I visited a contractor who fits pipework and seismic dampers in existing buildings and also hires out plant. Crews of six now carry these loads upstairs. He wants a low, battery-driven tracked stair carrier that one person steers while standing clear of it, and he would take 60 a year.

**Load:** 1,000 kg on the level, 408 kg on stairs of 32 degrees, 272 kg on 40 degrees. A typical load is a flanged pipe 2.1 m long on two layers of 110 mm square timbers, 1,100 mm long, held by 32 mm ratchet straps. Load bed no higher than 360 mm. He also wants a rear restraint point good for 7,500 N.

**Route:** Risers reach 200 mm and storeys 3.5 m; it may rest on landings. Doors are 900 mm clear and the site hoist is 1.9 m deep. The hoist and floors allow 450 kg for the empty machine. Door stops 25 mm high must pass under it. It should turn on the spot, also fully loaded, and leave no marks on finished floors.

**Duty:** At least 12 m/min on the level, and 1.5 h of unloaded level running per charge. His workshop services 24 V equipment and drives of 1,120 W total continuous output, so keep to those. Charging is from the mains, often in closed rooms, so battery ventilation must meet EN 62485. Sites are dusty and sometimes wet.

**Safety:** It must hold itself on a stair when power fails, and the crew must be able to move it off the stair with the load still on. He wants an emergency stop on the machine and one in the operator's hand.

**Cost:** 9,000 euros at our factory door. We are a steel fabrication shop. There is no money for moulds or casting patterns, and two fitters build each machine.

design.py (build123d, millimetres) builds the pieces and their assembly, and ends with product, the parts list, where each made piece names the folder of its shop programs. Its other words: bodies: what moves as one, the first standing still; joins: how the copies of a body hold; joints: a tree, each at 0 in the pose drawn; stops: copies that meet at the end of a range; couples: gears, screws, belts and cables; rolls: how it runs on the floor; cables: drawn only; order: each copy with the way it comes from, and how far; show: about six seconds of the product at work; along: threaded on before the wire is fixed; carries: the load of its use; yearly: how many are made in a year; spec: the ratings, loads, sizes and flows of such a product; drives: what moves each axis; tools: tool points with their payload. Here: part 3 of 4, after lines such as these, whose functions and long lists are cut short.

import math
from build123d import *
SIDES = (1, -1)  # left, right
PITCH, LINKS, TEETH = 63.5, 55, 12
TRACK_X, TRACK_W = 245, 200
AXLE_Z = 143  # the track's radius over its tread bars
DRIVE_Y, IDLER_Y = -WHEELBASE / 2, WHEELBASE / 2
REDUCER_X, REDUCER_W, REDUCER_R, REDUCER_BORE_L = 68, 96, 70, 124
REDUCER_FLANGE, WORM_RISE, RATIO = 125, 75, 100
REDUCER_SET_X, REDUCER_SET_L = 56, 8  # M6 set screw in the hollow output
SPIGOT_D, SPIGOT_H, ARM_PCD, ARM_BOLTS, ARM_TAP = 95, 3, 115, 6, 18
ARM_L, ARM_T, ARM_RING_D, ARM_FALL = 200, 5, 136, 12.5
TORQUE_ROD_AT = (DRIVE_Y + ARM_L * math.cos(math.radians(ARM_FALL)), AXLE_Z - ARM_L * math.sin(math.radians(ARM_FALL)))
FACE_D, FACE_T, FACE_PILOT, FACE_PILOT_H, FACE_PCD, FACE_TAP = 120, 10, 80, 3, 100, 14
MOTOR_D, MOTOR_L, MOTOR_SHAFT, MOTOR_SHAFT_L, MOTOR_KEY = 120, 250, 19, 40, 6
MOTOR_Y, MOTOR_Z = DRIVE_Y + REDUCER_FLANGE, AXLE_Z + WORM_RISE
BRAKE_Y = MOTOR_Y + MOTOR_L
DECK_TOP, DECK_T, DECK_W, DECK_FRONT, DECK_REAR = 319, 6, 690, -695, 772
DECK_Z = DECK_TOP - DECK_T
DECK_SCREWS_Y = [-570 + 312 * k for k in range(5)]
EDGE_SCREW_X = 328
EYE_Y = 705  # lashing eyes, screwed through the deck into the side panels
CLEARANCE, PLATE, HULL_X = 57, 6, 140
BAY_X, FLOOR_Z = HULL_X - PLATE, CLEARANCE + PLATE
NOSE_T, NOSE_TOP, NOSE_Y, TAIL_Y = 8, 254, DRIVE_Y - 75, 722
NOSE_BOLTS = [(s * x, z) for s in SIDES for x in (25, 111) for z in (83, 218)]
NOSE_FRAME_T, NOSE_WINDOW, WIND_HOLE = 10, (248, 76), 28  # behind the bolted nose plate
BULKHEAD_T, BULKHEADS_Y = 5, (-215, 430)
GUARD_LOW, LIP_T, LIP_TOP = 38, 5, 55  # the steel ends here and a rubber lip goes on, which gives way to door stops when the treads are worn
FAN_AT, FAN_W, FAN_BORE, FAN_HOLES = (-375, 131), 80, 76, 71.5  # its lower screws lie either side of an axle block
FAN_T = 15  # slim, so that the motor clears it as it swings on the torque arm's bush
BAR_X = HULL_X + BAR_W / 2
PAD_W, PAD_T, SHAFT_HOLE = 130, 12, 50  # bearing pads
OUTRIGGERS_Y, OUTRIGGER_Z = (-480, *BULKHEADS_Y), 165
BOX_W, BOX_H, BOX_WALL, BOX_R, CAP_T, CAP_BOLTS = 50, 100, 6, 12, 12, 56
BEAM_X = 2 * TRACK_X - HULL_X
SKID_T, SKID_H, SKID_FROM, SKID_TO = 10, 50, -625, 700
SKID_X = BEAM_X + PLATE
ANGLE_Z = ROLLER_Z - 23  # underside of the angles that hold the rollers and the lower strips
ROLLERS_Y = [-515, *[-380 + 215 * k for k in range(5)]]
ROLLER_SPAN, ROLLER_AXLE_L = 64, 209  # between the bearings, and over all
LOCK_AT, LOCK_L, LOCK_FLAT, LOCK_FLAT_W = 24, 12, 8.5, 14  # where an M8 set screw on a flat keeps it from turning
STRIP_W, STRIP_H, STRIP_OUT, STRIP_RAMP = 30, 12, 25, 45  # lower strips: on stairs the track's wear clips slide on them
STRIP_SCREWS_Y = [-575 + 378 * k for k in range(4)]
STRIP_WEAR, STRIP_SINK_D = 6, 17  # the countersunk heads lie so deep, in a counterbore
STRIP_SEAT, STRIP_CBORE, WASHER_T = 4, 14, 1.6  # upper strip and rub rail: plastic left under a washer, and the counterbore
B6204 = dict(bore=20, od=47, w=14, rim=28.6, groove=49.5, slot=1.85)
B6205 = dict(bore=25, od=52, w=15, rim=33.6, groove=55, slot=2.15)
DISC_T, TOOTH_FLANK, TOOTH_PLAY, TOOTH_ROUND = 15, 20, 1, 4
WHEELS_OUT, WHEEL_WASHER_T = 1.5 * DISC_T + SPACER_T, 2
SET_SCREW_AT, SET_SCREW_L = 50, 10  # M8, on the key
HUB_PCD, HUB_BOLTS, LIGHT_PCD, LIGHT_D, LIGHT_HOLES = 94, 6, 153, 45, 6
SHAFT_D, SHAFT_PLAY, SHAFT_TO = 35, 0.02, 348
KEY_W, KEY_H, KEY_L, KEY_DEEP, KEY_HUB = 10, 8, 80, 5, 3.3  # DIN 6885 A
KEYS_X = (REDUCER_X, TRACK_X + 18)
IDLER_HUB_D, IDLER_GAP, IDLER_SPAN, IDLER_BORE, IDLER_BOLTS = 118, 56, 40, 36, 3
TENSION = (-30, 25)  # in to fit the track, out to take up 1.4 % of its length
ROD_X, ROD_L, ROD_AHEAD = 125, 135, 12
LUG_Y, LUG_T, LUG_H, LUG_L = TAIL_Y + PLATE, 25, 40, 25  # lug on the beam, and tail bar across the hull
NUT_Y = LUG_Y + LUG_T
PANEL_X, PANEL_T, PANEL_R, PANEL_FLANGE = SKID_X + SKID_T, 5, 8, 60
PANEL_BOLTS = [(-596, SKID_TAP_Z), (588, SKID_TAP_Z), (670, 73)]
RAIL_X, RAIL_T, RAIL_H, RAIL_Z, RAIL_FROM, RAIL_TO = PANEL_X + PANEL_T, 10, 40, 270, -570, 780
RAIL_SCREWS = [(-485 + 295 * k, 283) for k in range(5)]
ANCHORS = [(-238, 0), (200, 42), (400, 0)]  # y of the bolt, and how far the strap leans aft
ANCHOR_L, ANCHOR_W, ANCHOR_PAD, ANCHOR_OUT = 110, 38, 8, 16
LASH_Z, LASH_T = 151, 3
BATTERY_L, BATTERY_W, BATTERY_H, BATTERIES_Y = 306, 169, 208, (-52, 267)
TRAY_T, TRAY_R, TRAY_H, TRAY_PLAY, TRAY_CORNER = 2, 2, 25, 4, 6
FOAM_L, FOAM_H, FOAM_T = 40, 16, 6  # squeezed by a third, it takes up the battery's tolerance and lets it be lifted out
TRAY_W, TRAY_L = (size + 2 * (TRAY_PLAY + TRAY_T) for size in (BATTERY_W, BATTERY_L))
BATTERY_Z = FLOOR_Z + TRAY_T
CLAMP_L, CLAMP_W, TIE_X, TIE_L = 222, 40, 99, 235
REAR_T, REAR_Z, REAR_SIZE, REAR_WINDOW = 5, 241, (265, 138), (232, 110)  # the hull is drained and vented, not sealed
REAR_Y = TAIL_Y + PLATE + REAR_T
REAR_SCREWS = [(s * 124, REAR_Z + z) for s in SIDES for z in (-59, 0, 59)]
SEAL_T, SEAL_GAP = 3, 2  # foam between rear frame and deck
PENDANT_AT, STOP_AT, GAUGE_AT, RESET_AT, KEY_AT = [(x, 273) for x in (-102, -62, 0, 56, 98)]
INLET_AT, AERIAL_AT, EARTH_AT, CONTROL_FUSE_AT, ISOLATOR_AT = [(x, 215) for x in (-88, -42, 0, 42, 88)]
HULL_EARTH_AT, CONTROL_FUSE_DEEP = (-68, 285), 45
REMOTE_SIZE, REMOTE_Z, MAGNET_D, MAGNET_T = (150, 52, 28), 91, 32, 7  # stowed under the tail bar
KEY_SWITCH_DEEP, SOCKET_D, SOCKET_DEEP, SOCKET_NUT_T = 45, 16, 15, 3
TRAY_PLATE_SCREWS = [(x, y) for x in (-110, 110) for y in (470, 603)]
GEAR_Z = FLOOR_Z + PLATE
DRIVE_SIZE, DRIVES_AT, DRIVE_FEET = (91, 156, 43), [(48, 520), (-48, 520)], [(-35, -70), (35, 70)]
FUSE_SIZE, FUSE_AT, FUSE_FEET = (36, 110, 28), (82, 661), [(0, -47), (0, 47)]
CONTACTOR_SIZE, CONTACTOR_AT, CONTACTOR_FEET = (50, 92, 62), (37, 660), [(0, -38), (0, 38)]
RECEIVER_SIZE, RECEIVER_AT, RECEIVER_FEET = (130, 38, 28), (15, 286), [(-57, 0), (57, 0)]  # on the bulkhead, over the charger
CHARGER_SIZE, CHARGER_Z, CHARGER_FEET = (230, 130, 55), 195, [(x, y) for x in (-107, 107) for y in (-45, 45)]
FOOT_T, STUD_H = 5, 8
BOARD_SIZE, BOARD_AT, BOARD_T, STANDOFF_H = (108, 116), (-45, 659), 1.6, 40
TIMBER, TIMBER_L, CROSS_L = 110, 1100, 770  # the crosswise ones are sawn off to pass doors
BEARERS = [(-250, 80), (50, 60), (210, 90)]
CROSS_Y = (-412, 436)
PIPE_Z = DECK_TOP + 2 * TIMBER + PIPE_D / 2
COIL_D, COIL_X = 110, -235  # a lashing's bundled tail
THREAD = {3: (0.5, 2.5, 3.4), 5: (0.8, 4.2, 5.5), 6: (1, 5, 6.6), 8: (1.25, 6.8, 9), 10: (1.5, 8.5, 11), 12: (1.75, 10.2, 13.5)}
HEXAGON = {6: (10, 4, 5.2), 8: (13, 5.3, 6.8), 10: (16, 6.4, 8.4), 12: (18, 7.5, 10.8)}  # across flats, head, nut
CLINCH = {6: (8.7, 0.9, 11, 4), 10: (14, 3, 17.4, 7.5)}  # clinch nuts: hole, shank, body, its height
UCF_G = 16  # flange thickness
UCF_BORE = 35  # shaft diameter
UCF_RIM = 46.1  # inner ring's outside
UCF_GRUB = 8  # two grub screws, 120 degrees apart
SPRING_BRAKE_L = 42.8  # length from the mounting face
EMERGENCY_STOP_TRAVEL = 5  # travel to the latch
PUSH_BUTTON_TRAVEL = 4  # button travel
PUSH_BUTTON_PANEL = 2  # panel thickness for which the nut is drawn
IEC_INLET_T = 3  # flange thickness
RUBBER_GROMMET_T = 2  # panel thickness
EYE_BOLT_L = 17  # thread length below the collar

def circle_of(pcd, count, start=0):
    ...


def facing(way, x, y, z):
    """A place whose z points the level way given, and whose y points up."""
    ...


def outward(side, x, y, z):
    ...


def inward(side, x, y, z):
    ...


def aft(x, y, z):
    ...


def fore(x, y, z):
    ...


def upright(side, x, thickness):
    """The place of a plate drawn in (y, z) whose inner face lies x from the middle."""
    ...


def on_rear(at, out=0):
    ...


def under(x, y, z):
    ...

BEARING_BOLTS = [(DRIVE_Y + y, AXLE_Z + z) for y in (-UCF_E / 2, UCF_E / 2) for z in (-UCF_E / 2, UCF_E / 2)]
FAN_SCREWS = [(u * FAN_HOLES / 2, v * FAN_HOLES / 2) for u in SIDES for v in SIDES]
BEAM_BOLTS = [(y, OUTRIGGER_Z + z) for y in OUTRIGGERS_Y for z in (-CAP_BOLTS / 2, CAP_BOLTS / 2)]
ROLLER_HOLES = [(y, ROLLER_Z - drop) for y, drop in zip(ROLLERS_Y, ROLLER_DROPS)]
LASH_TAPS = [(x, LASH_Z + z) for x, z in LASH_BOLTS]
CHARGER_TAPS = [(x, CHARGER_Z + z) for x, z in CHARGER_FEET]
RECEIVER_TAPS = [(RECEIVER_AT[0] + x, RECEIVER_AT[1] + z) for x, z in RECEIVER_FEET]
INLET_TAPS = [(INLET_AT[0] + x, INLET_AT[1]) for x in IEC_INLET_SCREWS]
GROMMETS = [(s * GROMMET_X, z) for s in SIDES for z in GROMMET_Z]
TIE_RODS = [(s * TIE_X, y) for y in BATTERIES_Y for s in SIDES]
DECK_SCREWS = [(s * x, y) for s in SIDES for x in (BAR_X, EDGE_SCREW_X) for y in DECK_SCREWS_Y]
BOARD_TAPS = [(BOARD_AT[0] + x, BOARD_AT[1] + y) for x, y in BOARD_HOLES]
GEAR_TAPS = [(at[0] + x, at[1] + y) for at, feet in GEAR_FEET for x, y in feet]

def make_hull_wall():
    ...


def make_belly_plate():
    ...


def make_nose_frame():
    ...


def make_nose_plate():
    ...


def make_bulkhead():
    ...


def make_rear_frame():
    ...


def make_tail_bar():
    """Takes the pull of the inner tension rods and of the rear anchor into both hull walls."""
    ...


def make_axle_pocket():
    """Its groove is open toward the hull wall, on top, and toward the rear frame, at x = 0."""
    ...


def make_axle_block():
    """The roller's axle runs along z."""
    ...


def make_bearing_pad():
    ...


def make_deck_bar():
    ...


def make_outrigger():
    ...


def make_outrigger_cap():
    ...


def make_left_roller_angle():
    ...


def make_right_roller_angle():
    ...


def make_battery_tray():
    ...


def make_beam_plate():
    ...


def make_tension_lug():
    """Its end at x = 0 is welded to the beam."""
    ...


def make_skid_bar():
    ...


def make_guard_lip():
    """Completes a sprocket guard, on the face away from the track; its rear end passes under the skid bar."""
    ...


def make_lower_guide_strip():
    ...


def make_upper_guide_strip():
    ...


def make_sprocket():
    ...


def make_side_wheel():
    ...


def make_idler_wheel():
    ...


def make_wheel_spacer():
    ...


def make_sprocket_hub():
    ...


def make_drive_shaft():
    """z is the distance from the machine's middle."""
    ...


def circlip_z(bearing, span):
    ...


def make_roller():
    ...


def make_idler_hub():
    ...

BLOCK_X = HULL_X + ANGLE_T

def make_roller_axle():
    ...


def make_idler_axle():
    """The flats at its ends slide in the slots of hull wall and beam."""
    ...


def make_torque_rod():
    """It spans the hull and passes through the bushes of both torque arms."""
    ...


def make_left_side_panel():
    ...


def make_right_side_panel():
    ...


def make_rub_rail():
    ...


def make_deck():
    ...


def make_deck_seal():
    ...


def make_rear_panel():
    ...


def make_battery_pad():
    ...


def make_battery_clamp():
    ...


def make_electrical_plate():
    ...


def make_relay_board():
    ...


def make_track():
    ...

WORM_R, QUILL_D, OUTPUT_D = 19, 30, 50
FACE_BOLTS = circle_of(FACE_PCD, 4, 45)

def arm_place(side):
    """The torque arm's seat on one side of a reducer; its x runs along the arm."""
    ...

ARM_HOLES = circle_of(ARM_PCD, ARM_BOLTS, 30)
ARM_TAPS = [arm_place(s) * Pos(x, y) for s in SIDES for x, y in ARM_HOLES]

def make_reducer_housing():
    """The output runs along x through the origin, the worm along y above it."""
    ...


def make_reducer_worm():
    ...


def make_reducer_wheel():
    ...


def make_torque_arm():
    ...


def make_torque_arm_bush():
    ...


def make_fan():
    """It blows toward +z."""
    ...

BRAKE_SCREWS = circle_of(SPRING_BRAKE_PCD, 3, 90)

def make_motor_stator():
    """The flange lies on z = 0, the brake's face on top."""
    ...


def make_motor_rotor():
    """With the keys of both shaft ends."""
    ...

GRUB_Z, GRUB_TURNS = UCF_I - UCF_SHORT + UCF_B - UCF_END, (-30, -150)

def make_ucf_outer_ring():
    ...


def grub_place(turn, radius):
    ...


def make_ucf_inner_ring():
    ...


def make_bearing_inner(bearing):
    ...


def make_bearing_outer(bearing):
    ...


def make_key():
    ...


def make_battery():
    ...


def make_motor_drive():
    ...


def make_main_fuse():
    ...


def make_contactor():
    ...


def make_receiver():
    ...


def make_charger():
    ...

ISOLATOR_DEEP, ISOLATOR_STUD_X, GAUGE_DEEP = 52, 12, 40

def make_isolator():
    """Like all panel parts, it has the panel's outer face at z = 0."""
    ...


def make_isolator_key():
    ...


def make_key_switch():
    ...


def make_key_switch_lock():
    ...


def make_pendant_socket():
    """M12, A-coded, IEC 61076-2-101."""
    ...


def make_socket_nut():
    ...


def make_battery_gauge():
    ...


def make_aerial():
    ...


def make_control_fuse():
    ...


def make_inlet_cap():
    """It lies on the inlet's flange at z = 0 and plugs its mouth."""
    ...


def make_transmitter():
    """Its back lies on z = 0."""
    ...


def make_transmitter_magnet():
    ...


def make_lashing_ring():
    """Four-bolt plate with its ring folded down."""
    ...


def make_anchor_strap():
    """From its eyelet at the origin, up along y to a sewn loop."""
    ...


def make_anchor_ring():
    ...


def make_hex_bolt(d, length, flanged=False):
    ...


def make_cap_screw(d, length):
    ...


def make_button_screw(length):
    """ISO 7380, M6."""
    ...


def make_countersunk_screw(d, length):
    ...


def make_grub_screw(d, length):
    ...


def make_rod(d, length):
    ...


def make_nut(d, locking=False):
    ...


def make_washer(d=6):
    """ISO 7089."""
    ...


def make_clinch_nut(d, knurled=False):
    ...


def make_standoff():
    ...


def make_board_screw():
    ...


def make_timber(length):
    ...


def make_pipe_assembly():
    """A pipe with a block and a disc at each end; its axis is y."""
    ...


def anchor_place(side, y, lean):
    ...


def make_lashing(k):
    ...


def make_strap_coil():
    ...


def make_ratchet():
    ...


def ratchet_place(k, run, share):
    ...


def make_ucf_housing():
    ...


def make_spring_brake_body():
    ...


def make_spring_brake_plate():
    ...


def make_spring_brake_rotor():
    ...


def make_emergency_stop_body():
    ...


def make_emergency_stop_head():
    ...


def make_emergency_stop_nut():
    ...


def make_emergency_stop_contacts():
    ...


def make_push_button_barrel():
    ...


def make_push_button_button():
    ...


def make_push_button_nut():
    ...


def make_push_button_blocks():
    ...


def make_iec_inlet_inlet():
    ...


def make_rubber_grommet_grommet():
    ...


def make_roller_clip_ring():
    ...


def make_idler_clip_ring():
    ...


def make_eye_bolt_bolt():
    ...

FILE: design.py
# Places of repeated pieces, the left side's first

ROLLERS = [outward(s, BEAM_X - ROLLER_AXLE_L / 2, y, z) for s in SIDES for y, z in ROLLER_HOLES]  # each axle is drawn up against its beam
IDLERS = [outward(s, TRACK_X, IDLER_Y, AXLE_Z) for s in SIDES]
SPROCKETS = [outward(s, TRACK_X, DRIVE_Y, AXLE_Z) for s in SIDES]
SPROCKET_BOLTS = [place * Pos(x, y) for place in SPROCKETS for x, y in circle_of(HUB_PCD, HUB_BOLTS)]
REDUCERS = [Location((s * REDUCER_X, DRIVE_Y, AXLE_Z)) for s in SIDES]
ARMS = [place * arm_place(s) for place, s in zip(REDUCERS, SIDES)]
FANS = [inward(s, BAY_X, *FAN_AT) for s in SIDES]
RODS_X = [s * (TRACK_X + end * ROD_X) for s in SIDES for end in SIDES]
MOTORS = [aft(s * REDUCER_X, MOTOR_Y, MOTOR_Z) for s in SIDES]
BRAKES = [aft(s * REDUCER_X, BRAKE_Y, MOTOR_Z) for s in SIDES]
FLANGE_UNITS = [place * Rot(0, 0, 180) for s in SIDES for place in (outward(s, HULL_X + PAD_T, DRIVE_Y, AXLE_Z), inward(s, BEAM_X, DRIVE_Y, AXLE_Z))]
STRIPS_X = [s * x for s in SIDES for x in (HULL_X + STRIP_OUT, BEAM_X - STRIP_OUT)]
ANCHOR_PLACES = [anchor_place(s, y, lean) for s in SIDES for y, lean in ANCHORS] + [aft(0, NUT_Y, AXLE_Z)]
BAY_Y, FOAM_Z = BULKHEADS_Y[1] + BULKHEAD_T / 2, FLOOR_Z + TRAY_H - 1 - FOAM_H / 2
FOAM_PLACES = [facing((-u, -v), u * (TRAY_W / 2 - TRAY_T), y + v * (TRAY_L / 2 - TRAY_T), FOAM_Z) for y in BATTERIES_Y for u, v in ((1, 0), (-1, 0), (0, 1), (0, -1))]
EARTHS = [(on_rear(EARTH_AT), REAR_T), (fore(HULL_EARTH_AT[0], BULKHEADS_Y[1] - BULKHEAD_T / 2, HULL_EARTH_AT[1]), BULKHEAD_T)]
LOWER_SEATS = [under(x, y, ANGLE_Z - STRIP_H + STRIP_WEAR) for x in STRIPS_X for y in STRIP_SCREWS_Y]
UPPER_SEATS = [Pos(s * TRACK_X, y, OUTRIGGER_Z + BOX_H / 2 + STRIP_SEAT) for s in SIDES for y in OUTRIGGERS_Y]
RAIL_SEATS = [outward(s, RAIL_X + STRIP_SEAT, y, z) for s in SIDES for y, z in RAIL_SCREWS]
NUT_BACK, RING_NUT = PUSH_BUTTON_PANEL - REAR_T, (-PUSH_BUTTON_PANEL, -PUSH_BUTTON_PANEL - 5)  # the ring nuts sit further back on a thick panel


def both_ends(places, distance):
    """For each axle, a place that far from its middle toward either end, facing that end: the outer, then the inner."""
    return [place * Rot(0, turn, 0) * Pos(0, 0, distance) for place in places for turn in (0, 180)]


def at(places, piece):
    return [place * piece for place in places]


if __name__ == "__main__":
    assembly = Compound(children=[
        Location((0, 0, CLEARANCE)) * make_belly_plate(),  # Belly plate-1
        *at([upright(s, BAY_X, PLATE) for s in SIDES], make_hull_wall()),  # Hull wall
        fore(0, NOSE_Y + NOSE_FRAME_T, 0) * make_nose_frame(),  # Nose frame-1
        fore(0, NOSE_Y, 0) * make_nose_plate(),  # Nose plate-1
        *at([fore(x, NOSE_Y - NOSE_T, z) for x, z in NOSE_BOLTS], make_hex_bolt(10, 20, flanged=True)),  # Nose bolt
        fore(0, TAIL_Y + PLATE, 0) * make_rear_frame(),  # Rear frame-1
        aft(0, LUG_Y, AXLE_Z) * make_tail_bar(),  # Tail bar-1
        *at([outward(s, BAY_X, TAIL_Y, AXLE_Z) * Rot(0, 0, 90 + 90 * s) for s in SIDES], make_axle_pocket()),  # Axle pocket
        *at([fore(0, y + BULKHEAD_T / 2, 0) for y in BULKHEADS_Y], make_bulkhead()),  # Bulkhead
        *at([outward(s, HULL_X, DRIVE_Y, AXLE_Z) for s in SIDES], make_bearing_pad()),  # Bearing pad
        *at([Pos(s * BAR_X, 0, DECK_Z) for s in SIDES], make_deck_bar()),  # Deck bar
        *at([outward(s, HULL_X, y, OUTRIGGER_Z) for s in SIDES for y in OUTRIGGERS_Y], make_outrigger()),  # Outrigger
        *at([outward(s, BEAM_X - CAP_T, y, OUTRIGGER_Z) for s in SIDES for y in OUTRIGGERS_Y], make_outrigger_cap()),  # Outrigger cap
        *at([Pos(x, 0, ANGLE_Z) for x in (HULL_X, -BEAM_X)], make_left_roller_angle()),  # Left roller angle
        *at([Pos(x, 0, ANGLE_Z) for x in (-HULL_X, BEAM_X)], make_right_roller_angle()),  # Right roller angle
        *at([outward(s, BLOCK_X, y, z) for s in SIDES for y, z in ROLLER_HOLES], make_axle_block()),  # Axle block
        *at([Pos(0, y, FLOOR_Z) for y in BATTERIES_Y], make_battery_tray()),  # Battery tray
        *at([upright(s, BEAM_X, PLATE) for s in SIDES], make_beam_plate()),  # Beam plate
        *at([upright(s, SKID_X, SKID_T) for s in SIDES], make_skid_bar()),  # Skid bar
        *at([upright(s, x, LIP_T) for s in SIDES for x in (BAY_X - LIP_T, SKID_X)], make_guard_lip()),  # Guard lip
        *at([aft(s * SKID_X, LUG_Y, AXLE_Z) * Rot(0, 0, 90 + 90 * s) for s in SIDES], make_tension_lug()),  # Tension lug
        *at([outward(s, SKID_X, y, z) for s in SIDES for y, z in BEAM_BOLTS], make_hex_bolt(12, 20)),  # Beam bolt
        *at([Location((x, 0, ANGLE_Z), (0, 180, 0)) for x in STRIPS_X], make_lower_guide_strip()),  # Lower guide strip
        *at(LOWER_SEATS, make_countersunk_screw(6, 12)),  # Lower strip screw
        *at([Pos(s * TRACK_X, 0, OUTRIGGER_Z + BOX_H / 2) for s in SIDES], make_upper_guide_strip()),  # Upper guide strip
        *at(UPPER_SEATS, make_washer()),  # Upper strip washer
        *at([seat * Pos(0, 0, WASHER_T) for seat in UPPER_SEATS], make_button_screw(12)),  # Upper strip screw
        *at(REDUCERS, make_reducer_housing()),  # Reducer housing
        *at(REDUCERS, make_reducer_worm()),  # Reducer worm
        *at(REDUCERS, make_reducer_wheel()),  # Reducer wheel
        *at([place * fore(-s * REDUCER_SET_X, -(SHAFT_D - SHAFT_PLAY) / 2 - REDUCER_SET_L, 0) for place, s in zip(REDUCERS, SIDES)], make_grub_screw(6, REDUCER_SET_L)),  # Reducer set screw
        *at(ARMS, make_torque_arm()),  # Torque arm
        *at([place * Pos(ARM_L, 0, ARM_T) for place in ARMS], make_torque_arm_bush()),  # Torque arm bush
        *at([place * Pos(x, y, ARM_T) for place in ARMS for x, y in ARM_HOLES], make_hex_bolt(8, 20)),  # Torque arm bolt

        outward(1, 0, *TORQUE_ROD_AT) * make_torque_rod(),  # Torque rod-1
        *at([outward(s, HULL_X, *TORQUE_ROD_AT) for s in SIDES], make_hex_bolt(10, 16, flanged=True)),  # Torque rod bolt
        *at(FANS, make_fan()),  # Fan
        *at([place * under(x, y, -PLATE) for place in FANS for x, y in FAN_SCREWS], make_cap_screw(5, 16)),  # Fan screw
        *at(MOTORS, make_motor_stator()),  # Motor stator
        *at(MOTORS, make_motor_rotor()),  # Motor rotor
        *at([place * under(x, y, -FACE_T) for place in MOTORS for x, y in FACE_BOLTS], make_hex_bolt(6, 20)),  # Motor screw
        *at(BRAKES, make_spring_brake_body()),  # Brake body
        *at(BRAKES, make_spring_brake_plate()),  # Brake plate
        *at(BRAKES, make_spring_brake_rotor()),  # Brake disc
        *at([place * Pos(x, y, SPRING_BRAKE_L) for place in BRAKES for x, y in BRAKE_SCREWS], make_cap_screw(5, 55)),  # Brake screw
        *at([outward(s, 0, DRIVE_Y, AXLE_Z) for s in SIDES], make_drive_shaft()),  # Drive shaft
        *at([Pos(s * x, DRIVE_Y, AXLE_Z + SHAFT_D / 2 - KEY_DEEP) for s in SIDES for x in KEYS_X], make_key()),  # Shaft key
        *at(FLANGE_UNITS, make_ucf_housing()),  # Flange bearing housing
        *at(FLANGE_UNITS, make_ucf_outer_ring()),  # Flange bearing outer ring
        *at(FLANGE_UNITS, make_ucf_inner_ring()),  # Flange bearing inner ring
        *at([place * grub_place(turn, (SHAFT_D - SHAFT_PLAY) / 2 + UCF_GRUB) for place in FLANGE_UNITS for turn in GRUB_TURNS], make_grub_screw(UCF_GRUB, UCF_GRUB)),  # Grub screw
        *at([outward(s, HULL_X + PAD_T + UCF_G, y, z) for s in SIDES for y, z in BEARING_BOLTS], make_hex_bolt(12, 30)),  # Inner bearing bolt
        *at([outward(s, SKID_X, y, z) for s in SIDES for y, z in BEARING_BOLTS], make_hex_bolt(12, 40)),  # Outer bearing bolt
        *at([inward(s, BEAM_X - UCF_G, y, z) for s in SIDES for y, z in BEARING_BOLTS], make_nut(12, locking=True)),  # Outer bearing nut
        *at([place * Rot(0, 0, 90) for place in SPROCKETS], make_sprocket_hub()),  # Sprocket hub
        *at([Pos(s * (TRACK_X + SET_SCREW_AT), DRIVE_Y, AXLE_Z + SHAFT_D / 2 - KEY_DEEP + KEY_H + SET_SCREW_L) for s in SIDES], make_grub_screw(8, SET_SCREW_L)),  # Hub set screw
        *at([place * Pos(0, 0, -DISC_T / 2) for place in SPROCKETS], make_sprocket()),  # Sprocket
        *at([place * Pos(0, 0, DISC_T / 2) for place in SPROCKETS], make_wheel_spacer()),  # Wheel spacer
        *at(both_ends(SPROCKETS, WHEELS_OUT - DISC_T), make_side_wheel()),  # Side wheel
        *at([place * under(0, 0, -WHEELS_OUT) for place in SPROCKET_BOLTS], make_hex_bolt(10, 100, flanged=True)),  # Sprocket screw
        *at([place * Pos(0, 0, WHEELS_OUT) for place in SPROCKET_BOLTS], make_washer(10)),  # Sprocket washer
        *at([place * Pos(0, 0, WHEELS_OUT + WHEEL_WASHER_T) for place in SPROCKET_BOLTS], make_nut(10, locking=True)),  # Sprocket nut
        *at(ROLLERS, make_roller()),  # Roller
        *at(ROLLERS, make_roller_axle()),  # Roller axle
        *at(both_ends(ROLLERS, ROLLER_SPAN / 2), make_bearing_inner(B6204)),  # Roller bearing inner
        *at(both_ends(ROLLERS, ROLLER_SPAN / 2), make_bearing_outer(B6204)),  # Roller bearing outer
        *at(both_ends(ROLLERS, circlip_z(B6204, ROLLER_SPAN)), make_roller_clip_ring()),  # Roller circlip
        *at([outward(s, PANEL_X, y, z) for s in SIDES for y, z in ROLLER_HOLES], make_hex_bolt(10, 30, flanged=True)),  # Roller bolt
        *at([Pos(s * (BLOCK_X + LOCK_AT), y, z + LOCK_FLAT + LOCK_L) for s in SIDES for y, z in ROLLER_HOLES], make_grub_screw(8, LOCK_L)),  # Axle set screw
        *at(IDLERS, make_idler_hub()),  # Idler hub
        *at([place * Pos(0, 0, z) for place in IDLERS for z in (IDLER_GAP / 2, -IDLER_GAP / 2 - DISC_T)], make_idler_wheel()),  # Idler wheel
        *at([place * Pos(x, y, IDLER_GAP / 2 + DISC_T) for place in IDLERS for x, y in circle_of(HUB_PCD, IDLER_BOLTS)], make_cap_screw(10, 100)),  # Idler screw
        *at([place * under(x, y, -IDLER_GAP / 2 - DISC_T) for place in IDLERS for x, y in circle_of(HUB_PCD, IDLER_BOLTS)], make_nut(10, locking=True)),  # Idler nut
        *at(IDLERS, make_idler_axle()),  # Idler axle
        *at(both_ends(IDLERS, IDLER_SPAN / 2), make_bearing_inner(B6205)),  # Idler bearing inner
        *at(both_ends(IDLERS, IDLER_SPAN / 2), make_bearing_outer(B6205)),  # Idler bearing outer
        *at(both_ends(IDLERS, circlip_z(B6205, IDLER_SPAN)), make_idler_clip_ring()),  # Idler circlip
        *at([fore(x, IDLER_Y - ROD_AHEAD, AXLE_Z) for x in RODS_X], make_rod(12, ROD_L)),  # Tension rod
        *at([aft(x, NUT_Y, AXLE_Z) for x in RODS_X], make_nut(12)),  # Tension nut
        *at([aft(x, NUT_Y + HEXAGON[12][2], AXLE_Z) for x in RODS_X], make_nut(12)),  # Jam nut
        *at([Pos(s * TRACK_X, 0, AXLE_Z) for s in SIDES], make_track()),  # Track
        *at([Pos(0, y, BATTERY_Z) for y in BATTERIES_Y], make_battery()),  # Battery
        *at(FOAM_PLACES, make_battery_pad()),  # Battery pad
        *at([Pos(0, y, BATTERY_Z + BATTERY_H) for y in BATTERIES_Y], make_battery_clamp()),  # Battery clamp
        *at([Pos(x, y, CLEARANCE + TIE_L) for x, y in TIE_RODS], make_rod(6, TIE_L)),  # Tie rod
        *at([Pos(x, y, BATTERY_Z + BATTERY_H + PLATE) for x, y in TIE_RODS], make_nut(6, locking=True)),  # Tie rod nut
        *at([fore(x, y + BULKHEAD_T / 2 - RUBBER_GROMMET_T, z) for y in BULKHEADS_Y for x, z in GROMMETS], make_rubber_grommet_grommet()),  # Grommet
        Pos(0, 0, FLOOR_Z) * make_electrical_plate(),  # Electrical plate-1
        *at([Pos(x, y, GEAR_Z) for x, y in TRAY_PLATE_SCREWS], make_button_screw(12)),  # Plate screw
        *at([Pos(x, y, GEAR_Z) for x, y in DRIVES_AT], make_motor_drive()),  # Motor drive
        Pos(*FUSE_AT, GEAR_Z) * make_main_fuse(),  # Main fuse-1
        Pos(*CONTACTOR_AT, GEAR_Z) * make_contactor(),  # Contactor-1
        *at([Pos(x, y, GEAR_Z + FOOT_T) for x, y in GEAR_TAPS], make_cap_screw(5, 10)),  # Unit screw
        *at([Pos(x, y, GEAR_Z) for x, y in BOARD_TAPS], make_standoff()),  # Standoff
        Pos(*BOARD_AT, GEAR_Z + STANDOFF_H) * make_relay_board(),  # Relay board-1
        *at([Pos(x, y, GEAR_Z + STANDOFF_H + BOARD_T) for x, y in BOARD_TAPS], make_board_screw()),  # Board screw
        aft(0, BAY_Y, CHARGER_Z) * make_charger(),  # Charger-1
        *at([aft(x, BAY_Y + FOOT_T, z) for x, z in CHARGER_TAPS], make_cap_screw(5, 10)),  # Charger screw
        aft(RECEIVER_AT[0], BAY_Y, RECEIVER_AT[1]) * make_receiver(),  # Receiver-1
        *at([aft(x, BAY_Y + FOOT_T, z) for x, z in RECEIVER_TAPS], make_cap_screw(5, 10)),  # Receiver screw
        aft(0, LUG_Y, REMOTE_Z) * make_transmitter(),  # Transmitter-1
        aft(0, LUG_Y, REMOTE_Z) * make_transmitter_magnet(),  # Transmitter magnet-1
        fore(0, REAR_Y, 0) * make_rear_panel(),  # Rear panel-1
        *at([on_rear(spot) for spot in REAR_SCREWS], make_button_screw(12)),  # Rear panel screw
        on_rear(STOP_AT) * make_emergency_stop_body(),  # Stop button body-1
        on_rear(STOP_AT) * make_emergency_stop_head(),  # Stop button head-1
        on_rear(STOP_AT, NUT_BACK) * make_emergency_stop_nut(),  # Stop button nut-1
        on_rear(STOP_AT) * make_emergency_stop_contacts(),  # Stop button contacts-1
        on_rear(KEY_AT) * make_key_switch(),  # Key switch body-1
        on_rear(KEY_AT) * make_key_switch_lock(),  # Key switch lock-1
        on_rear(KEY_AT, NUT_BACK) * make_push_button_nut(),  # Key switch nut-1
        on_rear(RESET_AT) * make_push_button_barrel(),  # Reset button barrel-1
        on_rear(RESET_AT) * make_push_button_button(),  # Reset button-1
        on_rear(RESET_AT, NUT_BACK) * make_push_button_nut(),  # Reset button nut-1
        on_rear(RESET_AT) * make_push_button_blocks(),  # Reset button contacts-1
        on_rear(GAUGE_AT) * make_battery_gauge(),  # Battery gauge-1
        on_rear(GAUGE_AT, NUT_BACK) * make_push_button_nut(),  # Battery gauge nut-1
        on_rear(ISOLATOR_AT) * make_isolator(),  # Isolator-1
        on_rear(ISOLATOR_AT, -RING_NUT[1]) * make_push_button_nut(),  # Isolator nut-1
        on_rear(ISOLATOR_AT) * make_isolator_key(),  # Isolator key-1
        on_rear(PENDANT_AT) * make_pendant_socket(),  # Pendant socket-1
        on_rear(PENDANT_AT, -REAR_T) * make_socket_nut(),  # Pendant socket nut-1
        on_rear(AERIAL_AT) * make_aerial(),  # Aerial-1
        on_rear(AERIAL_AT, -REAR_T) * make_socket_nut(),  # Aerial nut-1
        on_rear(CONTROL_FUSE_AT) * make_control_fuse(),  # Control fuse-1
        on_rear(CONTROL_FUSE_AT, -REAR_T) * make_socket_nut(),  # Control fuse nut-1
        on_rear(INLET_AT) * make_iec_inlet_inlet(),  # Mains inlet-1
        on_rear(INLET_AT, IEC_INLET_T) * make_inlet_cap(),  # Inlet cap-1
        *at([on_rear(spot, IEC_INLET_T) for spot in INLET_TAPS], make_countersunk_screw(3, 8)),  # Inlet screw
        *at([place for place, _ in EARTHS], make_button_screw(16)),  # Earth screw
        *at([place * under(0, 0, -wall) for place, wall in EARTHS], make_nut(6, locking=True)),  # Earth nut
        fore(0, NOSE_Y - NOSE_T, LASH_Z) * make_lashing_ring(),  # Lashing ring-1
        *at([fore(x, NOSE_Y - NOSE_T - LASH_T, z) for x, z in LASH_TAPS], make_hex_bolt(6, 10, flanged=True)),  # Lashing ring bolt
        facing((1, 0), PANEL_X, 0, 0) * make_left_side_panel(),  # Left side panel-1
        facing((1, 0), -PANEL_X, 0, 0) * make_right_side_panel(),  # Right side panel-1
        *at([outward(s, RAIL_X, y, z) for s in SIDES for y, z in PANEL_BOLTS], make_hex_bolt(10, 20, flanged=True)),  # Panel bolt
        *at([under(s * EDGE_SCREW_X, y, DECK_Z - PANEL_T) for s in SIDES for y in DECK_SCREWS_Y], make_clinch_nut(6)),  # Clinch nut
        *at([outward(1, RAIL_X, 0, 0), outward(-1, RAIL_X, RAIL_FROM + RAIL_TO, 0)], make_rub_rail()),  # Rub rail
        *at(RAIL_SEATS, make_washer()),  # Rail washer
        *at([seat * Pos(0, 0, WASHER_T) for seat in RAIL_SEATS], make_button_screw(20)),  # Rail screw
        *at([inward(s, PANEL_X, y, z) for s in SIDES for y, z in RAIL_SCREWS], make_nut(6, locking=True)),  # Rail nut
        Pos(0, TAIL_Y + PLATE / 2, DECK_Z - SEAL_GAP) * make_deck_seal(),  # Deck seal-1
        Pos(0, 0, DECK_Z) * make_deck(),  # Deck-1
        *at([Pos(x, y, DECK_TOP) for x, y in DECK_SCREWS], make_countersunk_screw(6, 16)),  # Deck screw
        *at([Pos(s * EDGE_SCREW_X, EYE_Y, DECK_TOP) * Rot(0, 0, 90) for s in SIDES], make_eye_bolt_bolt()),  # Eye bolt
        *at([under(s * EDGE_SCREW_X, EYE_Y, DECK_Z - PANEL_T) for s in SIDES], make_clinch_nut(10, knurled=True)),  # Eye bolt nut
        *at(ANCHOR_PLACES, make_anchor_strap()),  # Anchor strap
        *at([place * Pos(0, ANCHOR_L, ANCHOR_OUT) for place in ANCHOR_PLACES], make_anchor_ring()),  # Anchor ring
        *at([place * Pos(0, 0, ANCHOR_PAD) for place in ANCHOR_PLACES[:-1]], make_hex_bolt(10, 20, flanged=True)),  # Anchor bolt
        ANCHOR_PLACES[-1] * Pos(0, 0, ANCHOR_PAD) * make_hex_bolt(10, 25, flanged=True),  # Rear anchor bolt-1
        *at([Pos(x, y, DECK_TOP) for x, y in BEARERS], make_timber(TIMBER_L)),  # Timber
        *at([Pos(0, y, DECK_TOP + TIMBER) * Rot(0, 0, 90) for y in CROSS_Y], make_timber(CROSS_L)),  # Cross timber
        Pos(0, 0, PIPE_Z) * make_pipe_assembly(),  # Pipe assembly-1
        Location() * make_lashing(0),  # Front lashing-1
        Location() * make_lashing(1),  # Middle lashing-1
        Location() * make_lashing(2),  # Rear lashing-1
        *at([ratchet_place(0, 2, 0.2), ratchet_place(1, 5, 0.5), ratchet_place(2, 1, 0.3)], make_ratchet()),  # Ratchet
        Pos(COIL_X, CROSS_Y[1], DECK_TOP + 2 * TIMBER) * make_strap_coil(),  # Strap coil-1
    ])


def copies(name, count, set_number=1):
    """The names of one set of copies, where each set has count of them."""
    return [f"{name}-{(set_number - 1) * count + k + 1}" for k in range(count)]


LEFT, RIGHT, AFT, FORE, RISE, FALL = (1, 0, 0), (-1, 0, 0), (0, 1, 0), (0, -1, 0), (0, 0, 1), (0, 0, -1)
HANDS = [(1, 1, "left", LEFT, RIGHT), (2, -1, "right", RIGHT, LEFT)]  # number, side, name, outward, inward
BLACK, STEEL = "#1b1b20 paint", "mild steel S235"


def made(name, material, finish, **words):
    return {name: {"folder": name.lower().replace(" ", "_"), "material": material, "finish": finish, **words}}


def thread(male, d, start, end, pitch=None):
    return {"male": male, "d": d, "pitch": pitch or THREAD[d][0], "from": list(start), "to": list(end)}


def on_axis(male, d, start, end, pitch=None):
    return [thread(male, d, (0, 0, start), (0, 0, end), pitch)]


def bought(name, material, finish, grams, threads=None, **words):
    return {"bought": name, "material": material, "finish": finish, "grams": grams, **({"threads": threads} if threads else {}), **words}


def flange_bolt(d, length, grams):
    return bought(f"hex flange bolt M{d} x {length}, class 8.8, zinc plated, DIN 6921", "steel, class 8.8", "zinc steel", grams, on_axis(True, d, -2 * THREAD[d][0], -length))


REDUCER = "shaft-mounted worm gearbox reducer 100:1, size 75, IEC 80 B14 input, worm extended to a 13 hexagon, hollow output 35, 450 N m peak"
ARM = "torque arm for a size 75 worm reducer, 200 centres, with its bonded rubber bush"
MOTOR = "permanent-magnet DC motor 24 V 560 W, 30 A, 1760 rpm, IEC 80 B14 face, tail shaft 14, with a 5 A thermal switch"
BRAKE = "spring-applied brake 8 N m, 24 V, bore 14, 103 x 42.8"
UCF = "square flange ball bearing UCF207, bore 35, sealed and greased for life, with two M8 grub screws"
STOP = "emergency stop button 22 mm, 40 mm head, twist release, 2 NC"
KEY_SWITCH = "one-piece ignition key switch 24 V 10 A, off and on, for a 22 mm hole"
RESET = "industrial push button 22 mm, momentary, flush, 1 NO and 1 NC"
GAUGE = "battery gauge 24 V, 22 mm panel voltmeter"
ISOLATOR = "battery isolator switch 24 V 200 A with key"
PENDANT = "sealed panel socket M12, 8 poles, 30 V 2 A, M16 stud"
CONTROL_FUSE = "sealed panel fuse holder 32 V, M16 stud, with a ceramic fuse 6.3 x 32 of 5 A"
REMOTE = "hand-held radio remote with two thumb sticks, its own stop and a pot magnet in its back"
AERIAL = "stub aerial 2.4 GHz, M16 panel stud"
ANCHOR = "anchor strap 38 mm with bolt eyelet and delta ring, 750 daN"
LASHING = "ratchet strap 32 mm with two end loops"

pieces = {
    **made("Belly plate", STEEL, BLACK, threads=[thread(False, 6, (x, y, 0), (x, y, PLATE)) for x, y in TIE_RODS + TRAY_PLATE_SCREWS]),
    **{k: v for name in ("Nose frame", "Nose plate", "Rear frame", "Tail bar", "Axle pocket", "Axle block", "Bulkhead", "Bearing pad", "Deck bar", "Outrigger",
                         "Outrigger cap", "Battery tray", "Skid bar", "Tension lug", "Idler wheel", "Battery clamp")
       for k, v in made(name, STEEL, BLACK).items()},
    **{k: v for name in ("Hull wall", "Beam plate", "Left roller angle", "Right roller angle", "Rear panel") for k, v in made(name, "structural steel S355", BLACK).items()},
    **made("Left side panel", "aluminium 5052-H32", BLACK),
    **made("Right side panel", "aluminium 5052-H32", BLACK),
    **made("Deck", "aluminium 5052-H32", BLACK),
    **made("Rub rail", "HDPE", "black plastic"),
    **made("Lower guide strip", "HDPE", "black plastic"),  # both strips are of the ultra-high-molecular grade, PE 1000
    **made("Upper guide strip", "HDPE", "black plastic"),
    **made("Drive shaft", "alloy steel 42CrMo4", "bright steel"),
    **made("Sprocket hub", "steel C45", "zinc steel"),
    **made("Sprocket", "steel C45", "blackened steel"),
    **made("Side wheel", "aluminium 5052-H32", BLACK),
    **made("Wheel spacer", "aluminium 5052-H32", "aluminium"),
    **made("Torque rod", "steel C45", "zinc steel"),
    **made("Roller", "steel C45", "zinc steel"),
    **made("Roller axle", "alloy steel 42CrMo4", "zinc steel"),
    **made("Idler hub", "steel C45", "zinc steel"),
    **made("Idler axle", "alloy steel 42CrMo4", "zinc steel"),
    **made("Deck seal", "foam", "black foam"),
    **made("Battery pad", "foam", "black foam"),
    **made("Guard lip", "rubber NR", "black rubber"),
    **made("Electrical plate", "aluminium 5052-H32", "aluminium"),
    **made("Relay board", "FR4", "green plastic"),
    "Track": bought(f"rubber track belt {TRACK_W} x {PITCH} x {LINKS}, steel cords, drive clips and inner wear clips, non-marking", "rubber NR", "#8e8e8a rubber", 20000),
    "Reducer housing": bought(REDUCER, "aluminium A380", "grey paint", 5200, [thread(False, 8, tap.position, (tap * Pos(0, 0, -ARM_TAP)).position) for tap in ARM_TAPS]),
    "Reducer worm": bought(REDUCER, "case-hardening steel 16MnCr5", "bright steel", 1200),
    "Reducer wheel": bought(REDUCER, "phosphor bronze", "bronze", 3900,
                            [thread(False, 6, (s * REDUCER_SET_X, -OUTPUT_D / 2, 0), (s * REDUCER_SET_X, -SHAFT_D / 2, 0)) for s in SIDES]),
    "Torque arm": bought(ARM, "steel", "zinc steel", 600),
    "Torque arm bush": bought(ARM, "rubber", "black rubber", 20),
    "Motor stator": bought(MOTOR, "steel", "black paint", 8000, [thread(False, 5, (x, y, MOTOR_L), (x, y, MOTOR_L - 15)) for x, y in BRAKE_SCREWS]
                           + [thread(False, 6, (x, y, 0), (x, y, FACE_TAP)) for x, y in FACE_BOLTS]),
    "Motor rotor": bought(MOTOR, "steel", "copper", 5000),
    "Fan": bought(f"axial fan {FAN_W} x {FAN_W} x {FAN_T}, 24 V 7 W, 85 m3/h, IP68, with M5 inserts", "PBT-GF30", "black plastic", 80,
                  [thread(False, 5, (x, y, 0), (x, y, FAN_T)) for x, y in FAN_SCREWS]),
    "Brake body": bought(BRAKE, STEEL, "zinc steel", 1008),
    "Brake plate": bought(BRAKE, STEEL, "nitrided grey steel", 348),
    "Brake disc": bought(BRAKE, "steel hub, aluminium disc with linings", "black linings", 144),
    "Flange bearing housing": bought(UCF, "cast iron", "black paint", 1020),
    "Flange bearing outer ring": bought(UCF, "bearing steel 100Cr6", "bright steel", 264),
    "Flange bearing inner ring": bought(UCF, "bearing steel 100Cr6", "bright steel", 216,
                                        [thread(False, UCF_GRUB, grub_place(turn, UCF_RIM / 2).position, grub_place(turn, UCF_BORE / 2).position) for turn in GRUB_TURNS]),
    "Grub screw": bought(UCF, "steel", "blackened steel", 2, on_axis(True, UCF_GRUB, 0, -UCF_GRUB)),
    "Shaft key": bought(f"parallel key DIN6885 A {KEY_W} x {KEY_H} x {KEY_L}, steel C45", "steel C45", "bright steel", 49),
    "Roller bearing inner": {"bought": "BEARING 6204"},
    "Roller bearing outer": {"bought": "BEARING 6204"},
    "Idler bearing inner": {"bought": "BEARING 6205"},
    "Idler bearing outer": {"bought": "BEARING 6205"},
    "Roller circlip": bought("bore circlip DIN 472 47 x 1.75, groove 49.5 x 1.85", "spring steel", "blackened spring steel", 6.5, flexible=True),
    "Idler circlip": bought("bore circlip DIN 472 52 x 2, groove 55 x 2.15", "spring steel", "blackened spring steel", 8.8, flexible=True),
    "Battery": bought("sealed AGM lead battery 12 V 85 Ah, BCI group 27, with two lifting handles", "PP", "dark grey plastic", 26000),
    "Motor drive": bought("regenerative DC motor controller 24 V, 60 A, 140 A peak, with a speed-dependent current limit", "aluminium", "black plastic", 650),
    "Main fuse": bought("covered fuse block 32 V, with ways of 150 A and 25 A", "PA6", "black plastic", 120),
    "Contactor": bought("DC contactor 200 A, coil 24 V 0.5 A, with a mirror contact", "PA6", "grey plastic", 450),
    "Receiver": bought("radio remote control receiver 24 V 3 W, two speed outputs, two 5 A stop relays, pendant input", "ABS", "orange plastic", 180),
    "Transmitter": bought(REMOTE, "ABS", "black plastic", 260),
    "Transmitter magnet": bought(REMOTE, "neodymium magnet", "nickel", 40),
    "Charger": bought("sealed battery charger 110-230 V AC to 24 V 16 A, with 5 A drive interlock", "aluminium", "aluminium", 2000),
    "Grommet": bought("rubber grommet for a 35 mm hole, 35 x 28, 2 mm panel", "rubber", "black rubber", 5.3, flexible=True),
    "Standoff": bought(f"male-female hexagon standoff M3 x {STANDOFF_H} + 5, 5.5 across flats, brass", "brass", "brass", 8.8,
                       on_axis(True, 3, 0, -5) + on_axis(False, 3, STANDOFF_H, STANDOFF_H - 6)),
    "Stop button body": bought(STOP, "PA6", "black plastic", 14, on_axis(True, 22, -13, -0.5, 1.5)),
    "Stop button head": bought(STOP, "PA6", "red plastic", 14),
    "Stop button nut": bought(STOP, "PA6", "grey plastic", 4, on_axis(False, 22, -2, -8, 1.5)),
    "Stop button contacts": bought(STOP, "PA6", "grey plastic", 28),
    "Key switch body": bought(KEY_SWITCH, "PA6", "black plastic", 32, on_axis(True, 22, -REAR_T, -KEY_SWITCH_DEEP, 1.5)),
    "Key switch lock": bought(KEY_SWITCH, "zinc alloy", "chrome", 24),
    "Key switch nut": bought(KEY_SWITCH, "PA6", "grey plastic", 2.5, on_axis(False, 22, *RING_NUT, 1.5)),
    "Reset button barrel": bought(RESET, "PA6", "black plastic", 12, on_axis(True, 22, -1, -14, 1.5)),
    "Reset button": bought(RESET, "PC", "blue plastic", 2.5),
    "Reset button nut": bought(RESET, "PA6", "grey plastic", 3, on_axis(False, 22, *RING_NUT, 1.5)),
    "Reset button contacts": bought(RESET, "PA6", "grey plastic", 19),
    "Battery gauge": bought(GAUGE, "PC", "black plastic", 20, on_axis(True, 22, 0, -GAUGE_DEEP, 1.5)),
    "Battery gauge nut": bought(GAUGE, "PA6", "grey plastic", 3, on_axis(False, 22, *RING_NUT, 1.5)),
    "Isolator": bought(ISOLATOR, "PA6", "black plastic", 140, on_axis(True, 22, 0, 14, 1.5)),
    "Isolator nut": bought(ISOLATOR, "PA6", "black plastic", 3, on_axis(False, 22, *RING_NUT, 1.5)),
    "Isolator key": bought(ISOLATOR, "PA6", "red plastic", 8),
    "Pendant socket": bought(PENDANT, "brass, nickel plated", "nickel", 18, on_axis(True, SOCKET_D, 0, -SOCKET_DEEP, 1.5)),
    "Pendant socket nut": bought(PENDANT, "brass, nickel plated", "nickel", 2.8, on_axis(False, SOCKET_D, 0, -SOCKET_NUT_T, 1.5)),
    "Aerial": bought(AERIAL, "ABS", "black plastic", 30, on_axis(True, SOCKET_D, 0, -SOCKET_DEEP, 1.5)),
    "Aerial nut": bought(AERIAL, "brass, nickel plated", "nickel", 2.8, on_axis(False, SOCKET_D, 0, -SOCKET_NUT_T, 1.5)),
    "Control fuse": bought(CONTROL_FUSE, "PA6", "black plastic", 18, on_axis(True, SOCKET_D, 0, -SOCKET_DEEP, 1.5)),
    "Control fuse nut": bought(CONTROL_FUSE, "brass, nickel plated", "nickel", 2.8, on_axis(False, SOCKET_D, 0, -SOCKET_NUT_T, 1.5)),
    "Inlet cap": bought("push-in rubber weather cap, size C14", "rubber", "black rubber", 6),
    "Mains inlet": bought("IEC appliance inlet C14, 10 A, with fuse, screwed, 6.3 mm tabs", "PA6", "black plastic", 18),
    "Lashing ring": bought("folding lashing ring on a four-bolt plate, 800 daN", "steel", BLACK, 210),
    "Eye bolt": bought("eye bolt DIN580 M10, 230 kg, steel C15E, zinc-plated", "forged steel C15E", "zinc steel", 93, on_axis(True, 10, -EYE_BOLT_L, 0)),
    "Anchor strap": bought(ANCHOR, "fabric", "#3d6a8c fabric", 30),
    "Anchor ring": bought(ANCHOR, "steel", "zinc steel", 40),
    "Nose bolt": flange_bolt(10, 20, 27),
    "Torque rod bolt": flange_bolt(10, 16, 25),
    "Roller bolt": flange_bolt(10, 30, 33),
    "Panel bolt": flange_bolt(10, 20, 27),
    "Anchor bolt": flange_bolt(10, 20, 27),
    "Lashing ring bolt": flange_bolt(6, 10, 7),
    "Beam bolt": {"bought": "ISO4017 M12x20"},
    "Inner bearing bolt": {"bought": "ISO4017 M12x30"},
    "Motor screw": {"bought": "ISO4017 M6x20"},
    "Torque arm bolt": {"bought": "ISO4017 M8x20"},
    "Outer bearing bolt": {"bought": "ISO4017 M12x40"},
    "Outer bearing nut": {"bought": "ISO7040 M12"},
    "Sprocket screw": flange_bolt(10, 100, 76),
    "Sprocket washer": {"bought": "ISO7089 M10"},
    "Sprocket nut": {"bought": "ISO7040 M10"},
    "Idler screw": {"bought": "ISO4762 M10x100"},
    "Idler nut": {"bought": "ISO7040 M10"},
    "Brake screw": {"bought": "ISO4762 M5x55"},
    "Unit screw": {"bought": "ISO4762 M5x10"},
    "Charger screw": {"bought": "ISO4762 M5x10"},
    "Receiver screw": {"bought": "ISO4762 M5x10"},
    "Fan screw": {"bought": "ISO4762 M5x16"},
    "Tension rod": {"bought": f"ROD M12x{ROD_L}", "material": "steel, class 8.8", "finish": "zinc steel"},
    "Tension nut": {"bought": "ISO4032 M12"},
    "Jam nut": {"bought": "ISO4032 M12"},
    "Tie rod": {"bought": f"ROD M6x{TIE_L}"},
    "Tie rod nut": {"bought": "ISO7040 M6"},
    "Lower strip screw": {"bought": "ISO10642 M6x12"},
    "Upper strip screw": {"bought": "ISO7380 M6x12"},
    "Plate screw": {"bought": "ISO7380 M6x12"},
    "Rear panel screw": {"bought": "ISO7380 M6x12"},
    "Rail screw": {"bought": "ISO7380 M6x20", "finish": "blackened steel"},
    "Upper strip washer": {"bought": "ISO7089 M6"},
    "Rail washer": {"bought": "ISO7089 M6", "finish": "blackened steel"},
    "Rail nut": {"bought": "ISO7040 M6"},
    "Clinch nut": {"bought": "CLINCH M6"},
    "Deck screw": {"bought": "ISO10642 M6x16", "finish": "blackened steel"},
    "Inlet screw": {"bought": "ISO10642 M3x8"},
    "Earth screw": {"bought": "ISO7380 M6x16"},
    "Earth nut": {"bought": "ISO7040 M6"},
    "Board screw": {"bought": "ISO7045 M3x6"},
    "Eye bolt nut": bought("knurled self-clinching nut M10 for a 14 mm hole", "steel", "zinc steel", 11, on_axis(False, 10, -CLINCH[10][1], CLINCH[10][3])),
    "Hub set screw": {"bought": f"ISO4026 M8x{SET_SCREW_L}"},
    "Axle set screw": {"bought": f"ISO4026 M8x{LOCK_L}"},
    "Reducer set screw": {"bought": f"ISO4026 M6x{REDUCER_SET_L}"},
    "Rear anchor bolt": flange_bolt(10, 25, 30),
    # The cargo's masses are estimates
    "Timber": bought(f"sawn timber {TIMBER} x {TIMBER} x {TIMBER_L}", "pine", "pine", 6000, prop=True),
    "Cross timber": bought(f"sawn timber {TIMBER} x {TIMBER} x {CROSS_L}", "pine", "pine", 4200, prop=True),
    "Pipe assembly": bought("flanged pipe assembly, the cargo", "steel", "#85888a paint", 170000, prop=True),
    "Front lashing": bought(LASHING, "fabric", "#e2502c fabric", 160),
    "Middle lashing": bought(LASHING, "fabric", "#2c3858 fabric", 160),
    "Rear lashing": bought(LASHING, "fabric", "#e2502c fabric", 180),
    "Ratchet": bought(LASHING, "steel", "blackened steel", 350),
    "Strap coil": bought("rolled tail of a ratchet strap", "fabric", "#e2502c fabric", 200, prop=True),
}

bodies, joints, joins, couples, stops, drives = {"frame": ["Belly plate-1"]}, [], [], [], [], []


def joint(name, kind, members, place, axis, on="frame", **words):
    bodies[name] = members
    joints.append({"name": name, "type": kind, "on": on, "moves": name, "at": place, "axis": axis, **words})


def put(names, way=None, travel=60):
    step = {"put": [names] if isinstance(names, str) else names}
    return {**step, "from": way, "travel": travel} if way else step


def group(name, *steps):
    return {"group": name, "steps": list(steps)}


def bearing_steps(kind, hub, number, out, back):
    """A hub takes one bearing and its circlip, then the axle, then the other bearing and circlip."""
    first, second = 2 * number - 1, 2 * number
    for n in (first, second):
        joins.extend([[f"{kind} bearing outer-{n}", f"{hub}-{number}", "press"], [f"{kind} bearing inner-{n}", f"{kind} axle-{number}", "press"]])
    return [put(f"{hub}-{number}"), put([f"{kind} bearing outer-{first}", f"{kind} bearing inner-{first}"], out), put(f"{kind} circlip-{first}", out),
            put(f"{kind} axle-{number}", back, 220), put([f"{kind} bearing outer-{second}", f"{kind} bearing inner-{second}"], back, 100), put(f"{kind} circlip-{second}", back, 100)]


def screwed(kind, count, number, way):
    return [put(copies(f"{kind} {part}", count, number), way, 120) for part in ("washer", "screw")]


def flange_unit(number):
    return [f"Flange bearing {part}-{number}" for part in ("housing", "outer ring", "inner ring")] + copies("Grub screw", 2, number)


# All welds are MIG fillets, made in a jig before coating. Long seams are stitched, 50 in 150; the deck bars are welded from below only.
welding = [put("Belly plate-1"), put(copies("Battery tray", 2), RISE), put(copies("Bulkhead", 2), RISE)]
joins += [[name, "Belly plate-1", "weld"] for name in copies("Battery tray", 2) + copies("Bulkhead", 2) + copies("Hull wall", 2) + ["Nose frame-1", "Rear frame-1"]]

joins += [[name, "Rear frame-1", "weld"] for name in ["Tail bar-1", *copies("Axle pocket", 2)]]
drive_units, running_gear, covers = [], [], []
NUT_TURNS = -360 * TENSION[0] / THREAD[12][0]

for n, side, hand, out, back in HANDS:
    x, wall, beam, panel = side * TRACK_X, f"Hull wall-{n}", f"Beam plate-{n}", f"{hand.title()} side panel-1"
    hull_angle, beam_angle = f"{hand.title()} roller angle-1", f"{'Right' if side > 0 else 'Left'} roller angle-2"
    outriggers, caps, blocks, lug = copies("Outrigger", 3, n), copies("Outrigger cap", 3, n), copies("Axle block", len(ROLLERS_Y), n), f"Tension lug-{n}"
    first, second, sprocket, track = 2 * n - 1, 2 * n, f"{hand} sprocket", f"Track-{n}"
    rollers = range((n - 1) * len(ROLLERS_Y) + 1, n * len(ROLLERS_Y) + 1)

    joins += [[name, wall, "weld"] for name in ["Nose frame-1", "Rear frame-1", "Tail bar-1", *copies("Bulkhead", 2), f"Bearing pad-{n}", f"Axle pocket-{n}",
                                                f"Deck bar-{n}", hull_angle, *outriggers]]
    joins += [[cap, tube, "weld"] for cap, tube in zip(caps, outriggers)] + [[block, hull_angle, "weld"] for block in blocks]
    joins += [[name, beam, "weld"] for name in (beam_angle, f"Skid bar-{n}", lug)]
    joins += [[f"Guard lip-{first}", wall, "glue"], [f"Guard lip-{second}", beam, "glue"]]
    joins += [[rod, f"Idler axle-{n}", "glue"] for rod in copies("Tension rod", 2, n)]  # high-strength threadlocker, as for a stud
    clinch_nuts = copies("Clinch nut", 5, n) + [f"Eye bolt nut-{n}"]
    joins += [[nut, panel, "press"] for nut in clinch_nuts]  # the sheet flows into their knurled shanks

    joint(sprocket, "hinge", [f"Sprocket-{n}", f"Sprocket hub-{n}", f"Wheel spacer-{n}", *copies("Side wheel", 2, n), f"Hub set screw-{n}", f"Drive shaft-{n}",
                              *[name for part in ("screw", "washer", "nut") for name in copies(f"Sprocket {part}", HUB_BOLTS, n)], *copies("Shaft key", 2, n),
                              f"Reducer wheel-{n}", f"Reducer set screw-{n}", *copies("Flange bearing inner ring", 2, n), *copies("Grub screw", 4, n)], (x, DRIVE_Y, AXLE_Z), LEFT)
    joint(f"{hand} rotor", "hinge", [f"Motor rotor-{n}", f"Reducer worm-{n}", f"Brake disc-{n}"], (side * REDUCER_X, MOTOR_Y, MOTOR_Z), AFT)
    joint(f"{hand} tension", "slide", [f"Idler axle-{n}", *copies("Tension rod", 2, n), *copies("Idler bearing inner", 2, n)], (x, IDLER_Y, AXLE_Z), AFT, range=TENSION,
          after={f"{nut} nut {k}": NUT_TURNS for nut in ("jam", "tension") for k in (first, second)}, holds_by=[f"Tension nut-{first}", lug])
    for k, seat in ((first, lug), (second, "Tail bar-1")):
        on_rod = dict(place=(RODS_X[k - 1], NUT_Y, AXLE_Z), axis=AFT, on=f"{hand} tension", pitch=THREAD[12][0], range=[0, NUT_TURNS])
        joint(f"jam nut {k}", "screw", [f"Jam nut-{k}"], **on_rod)
        joint(f"tension nut {k}", "screw", [f"Tension nut-{k}"], **on_rod, after={f"jam nut {k}": NUT_TURNS})
        stops += [{"joint": f"jam nut {k}", "at": 0, "between": [f"Jam nut-{k}", f"Tension nut-{k}"]},
                  {"joint": f"tension nut {k}", "at": 0, "between": [f"Tension nut-{k}", seat]}]
    joint(f"{hand} idler", "hinge", [f"Idler hub-{n}", *copies("Idler wheel", 2, n), *copies("Idler screw", IDLER_BOLTS, n), *copies("Idler nut", IDLER_BOLTS, n),
                                     *copies("Idler bearing outer", 2, n), *copies("Idler circlip", 2, n)], (x, IDLER_Y, AXLE_Z), LEFT, on=f"{hand} tension")
    for k, (y, z) in zip(rollers, ROLLER_HOLES):
        joint(f"roller {k}", "hinge", [f"Roller-{k}", *copies("Roller bearing outer", 2, k), *copies("Roller circlip", 2, k)], (x, y, z), LEFT)
        couples.append({"follows": f"roller {k}", "drive": sprocket, "between": [f"Roller-{k}", f"Sprocket-{n}"], "belt": track})
    couples += [{"follows": f"{hand} idler", "drive": sprocket, "between": [f"Idler wheel-{first}", f"Sprocket-{n}"], "belt": track},
                {"follows": f"{hand} rotor", "drive": sprocket, "ratio": RATIO, "between": [f"Reducer worm-{n}", f"Reducer wheel-{n}"], "unit": True}]
    stops += [{"joint": f"{hand} tension", "at": end, "between": [f"Idler axle-{n}", beam]} for end in TENSION]
    # 3 N m at the motor, 100:1 at 66 % efficiency; at full speed the drives are set to 68 A, which gives the reducer's peak.
    # A slow worm loses more, so their limit rises as the speed falls, to 140 A for 0.5 s at rest: this starts the loaded machine on a stair.
    drives.append({"joint": sprocket, "by": [f"Motor stator-{n}", f"Motor rotor-{n}"], "rated": 200, "peak": 450, "speed": 105.6, "brake": True})

    welding += [put(wall, out), put(f"Axle pocket-{n}", back), put([f"Bearing pad-{n}", f"Deck bar-{n}", hull_angle], out), put(outriggers + blocks, out), put(caps, out)]
    drive_units += [
        put(f"Fan-{n}", RISE, 240), put(copies("Fan screw", 4, n), out, 220),
        group(f"{hand} drive", put([f"Reducer housing-{n}", f"Reducer worm-{n}", f"Reducer wheel-{n}"]), put([f"Motor stator-{n}", f"Motor rotor-{n}"], AFT, 80),
              put(copies("Motor screw", 2, first), FORE, 220), {"put": copies("Motor screw", 2, second), "path": [[0, -25, 0], [0, 0, -130]]},
              put([f"Brake body-{n}", f"Brake plate-{n}", f"Brake disc-{n}"], AFT), put(copies("Brake screw", 3, n), AFT, 80),
              put([f"Torque arm-{n}", f"Torque arm bush-{n}"], out), put(copies("Torque arm bolt", ARM_BOLTS, n), out)),
        {"put": [f"@{hand} drive"], "path": [[0, 15, 0], [0, 0, 300]]}]
    running_gear += [
        put([f"Lower guide strip-{first}", f"Guard lip-{first}"], FALL), put(copies("Lower strip screw", 4, first), FALL),
        group(f"{hand} shaft", put(f"Drive shaft-{n}"), put(f"Shaft key-{first}", RISE)), put(f"@{hand} shaft", out, 360),
        put(flange_unit(first), out, 220), put(copies("Inner bearing bolt", 4, n), out, 220), put(f"Reducer set screw-{n}", FORE, 80), put(f"Shaft key-{second}", RISE, 200),
        group(f"{hand} sprocket", put(f"Sprocket hub-{n}"), put(f"Sprocket-{n}", out, 80), put(f"Wheel spacer-{n}", out), put(f"Side wheel-{first}", out),
              put(f"Side wheel-{second}", back), put(copies("Sprocket screw", HUB_BOLTS, n), back, 110),
              *[put(copies(f"Sprocket {part}", HUB_BOLTS, n), out) for part in ("washer", "nut")]),
        put(f"@{hand} sprocket", out, 180), put(f"Hub set screw-{n}", RISE, 150),
        *[step for k in rollers for step in (group(f"roller {k}", *bearing_steps("Roller", "Roller", k, out, back)), put(f"@roller {k}", out, 220))],
        put(copies("Axle set screw", len(ROLLERS_Y), n), RISE, 20),
        group(f"{hand} idler", *bearing_steps("Idler", "Idler hub", n, out, back), put(f"Idler wheel-{first}", out, 90), put(f"Idler wheel-{second}", back, 90),
              put(copies("Idler screw", IDLER_BOLTS, n), out, 160), put(copies("Idler nut", IDLER_BOLTS, n), back)),
        put(f"@{hand} idler", out, 260),  # its wheels stand on a packer until the beam is on
        group(f"{hand} beam", put(beam), put(beam_angle, back), put([f"Skid bar-{n}", lug], out), put([f"Lower guide strip-{second}", f"Guard lip-{second}"], FALL), put(copies("Lower strip screw", 4, second), FALL),
              put(flange_unit(second), back), put(copies("Outer bearing bolt", 4, n), out), put(copies("Outer bearing nut", 4, n), back)),
        put(f"@{hand} beam", out, 80), put(copies("Beam bolt", 6, n) + copies("Roller bolt", len(ROLLERS_Y), n), out),  # the six axles locate the beam as dowels would
        put(f"Upper guide strip-{n}", RISE, 120), *screwed("Upper strip", 3, n, RISE),
        put(track, out, 260),  # the idler is pushed in for this and tensioned afterwards
        # The tension nuts are set to 2.5 N m, and held while the jam nuts are locked.
        put(copies("Tension rod", 2, n), AFT, 160), put(copies("Tension nut", 2, n), AFT, 80), put(copies("Jam nut", 2, n), AFT, 80)]
    covers += [
        group(f"{hand} panel", put(panel), put(clinch_nuts, FALL, 280), put(f"Rub rail-{n}", out), *screwed("Rail", 5, n, out), put(copies("Rail nut", 5, n), back)),
        put(f"@{hand} panel", out, 80), put(copies("Panel bolt", 3, n), out),
        *[put([strap, ring], out) for strap, ring in zip(copies("Anchor strap", 3, n), copies("Anchor ring", 3, n))], put(copies("Anchor bolt", 3, n), out)]

welding += [put("Nose frame-1", FORE), put("Rear frame-1", AFT, 80), put("Tail bar-1", AFT, 80)]
drive_units += [put("Torque rod-1", LEFT, 500), put("Torque rod bolt-1", LEFT, 80), put("Torque rod bolt-2", RIGHT, 80)]

joint("stop button", "slide", ["Stop button head-1"], on_rear(STOP_AT).position, FORE, range=[0, EMERGENCY_STOP_TRAVEL])
joint("reset button", "slide", ["Reset button-1"], on_rear(RESET_AT).position, FORE, range=[0, PUSH_BUTTON_TRAVEL])
joint("key switch", "hinge", ["Key switch lock-1"], on_rear(KEY_AT).position, AFT, range=[-90, 0])
joint("isolator", "hinge", ["Isolator key-1"], on_rear(ISOLATOR_AT).position, AFT, range=[0, 90])
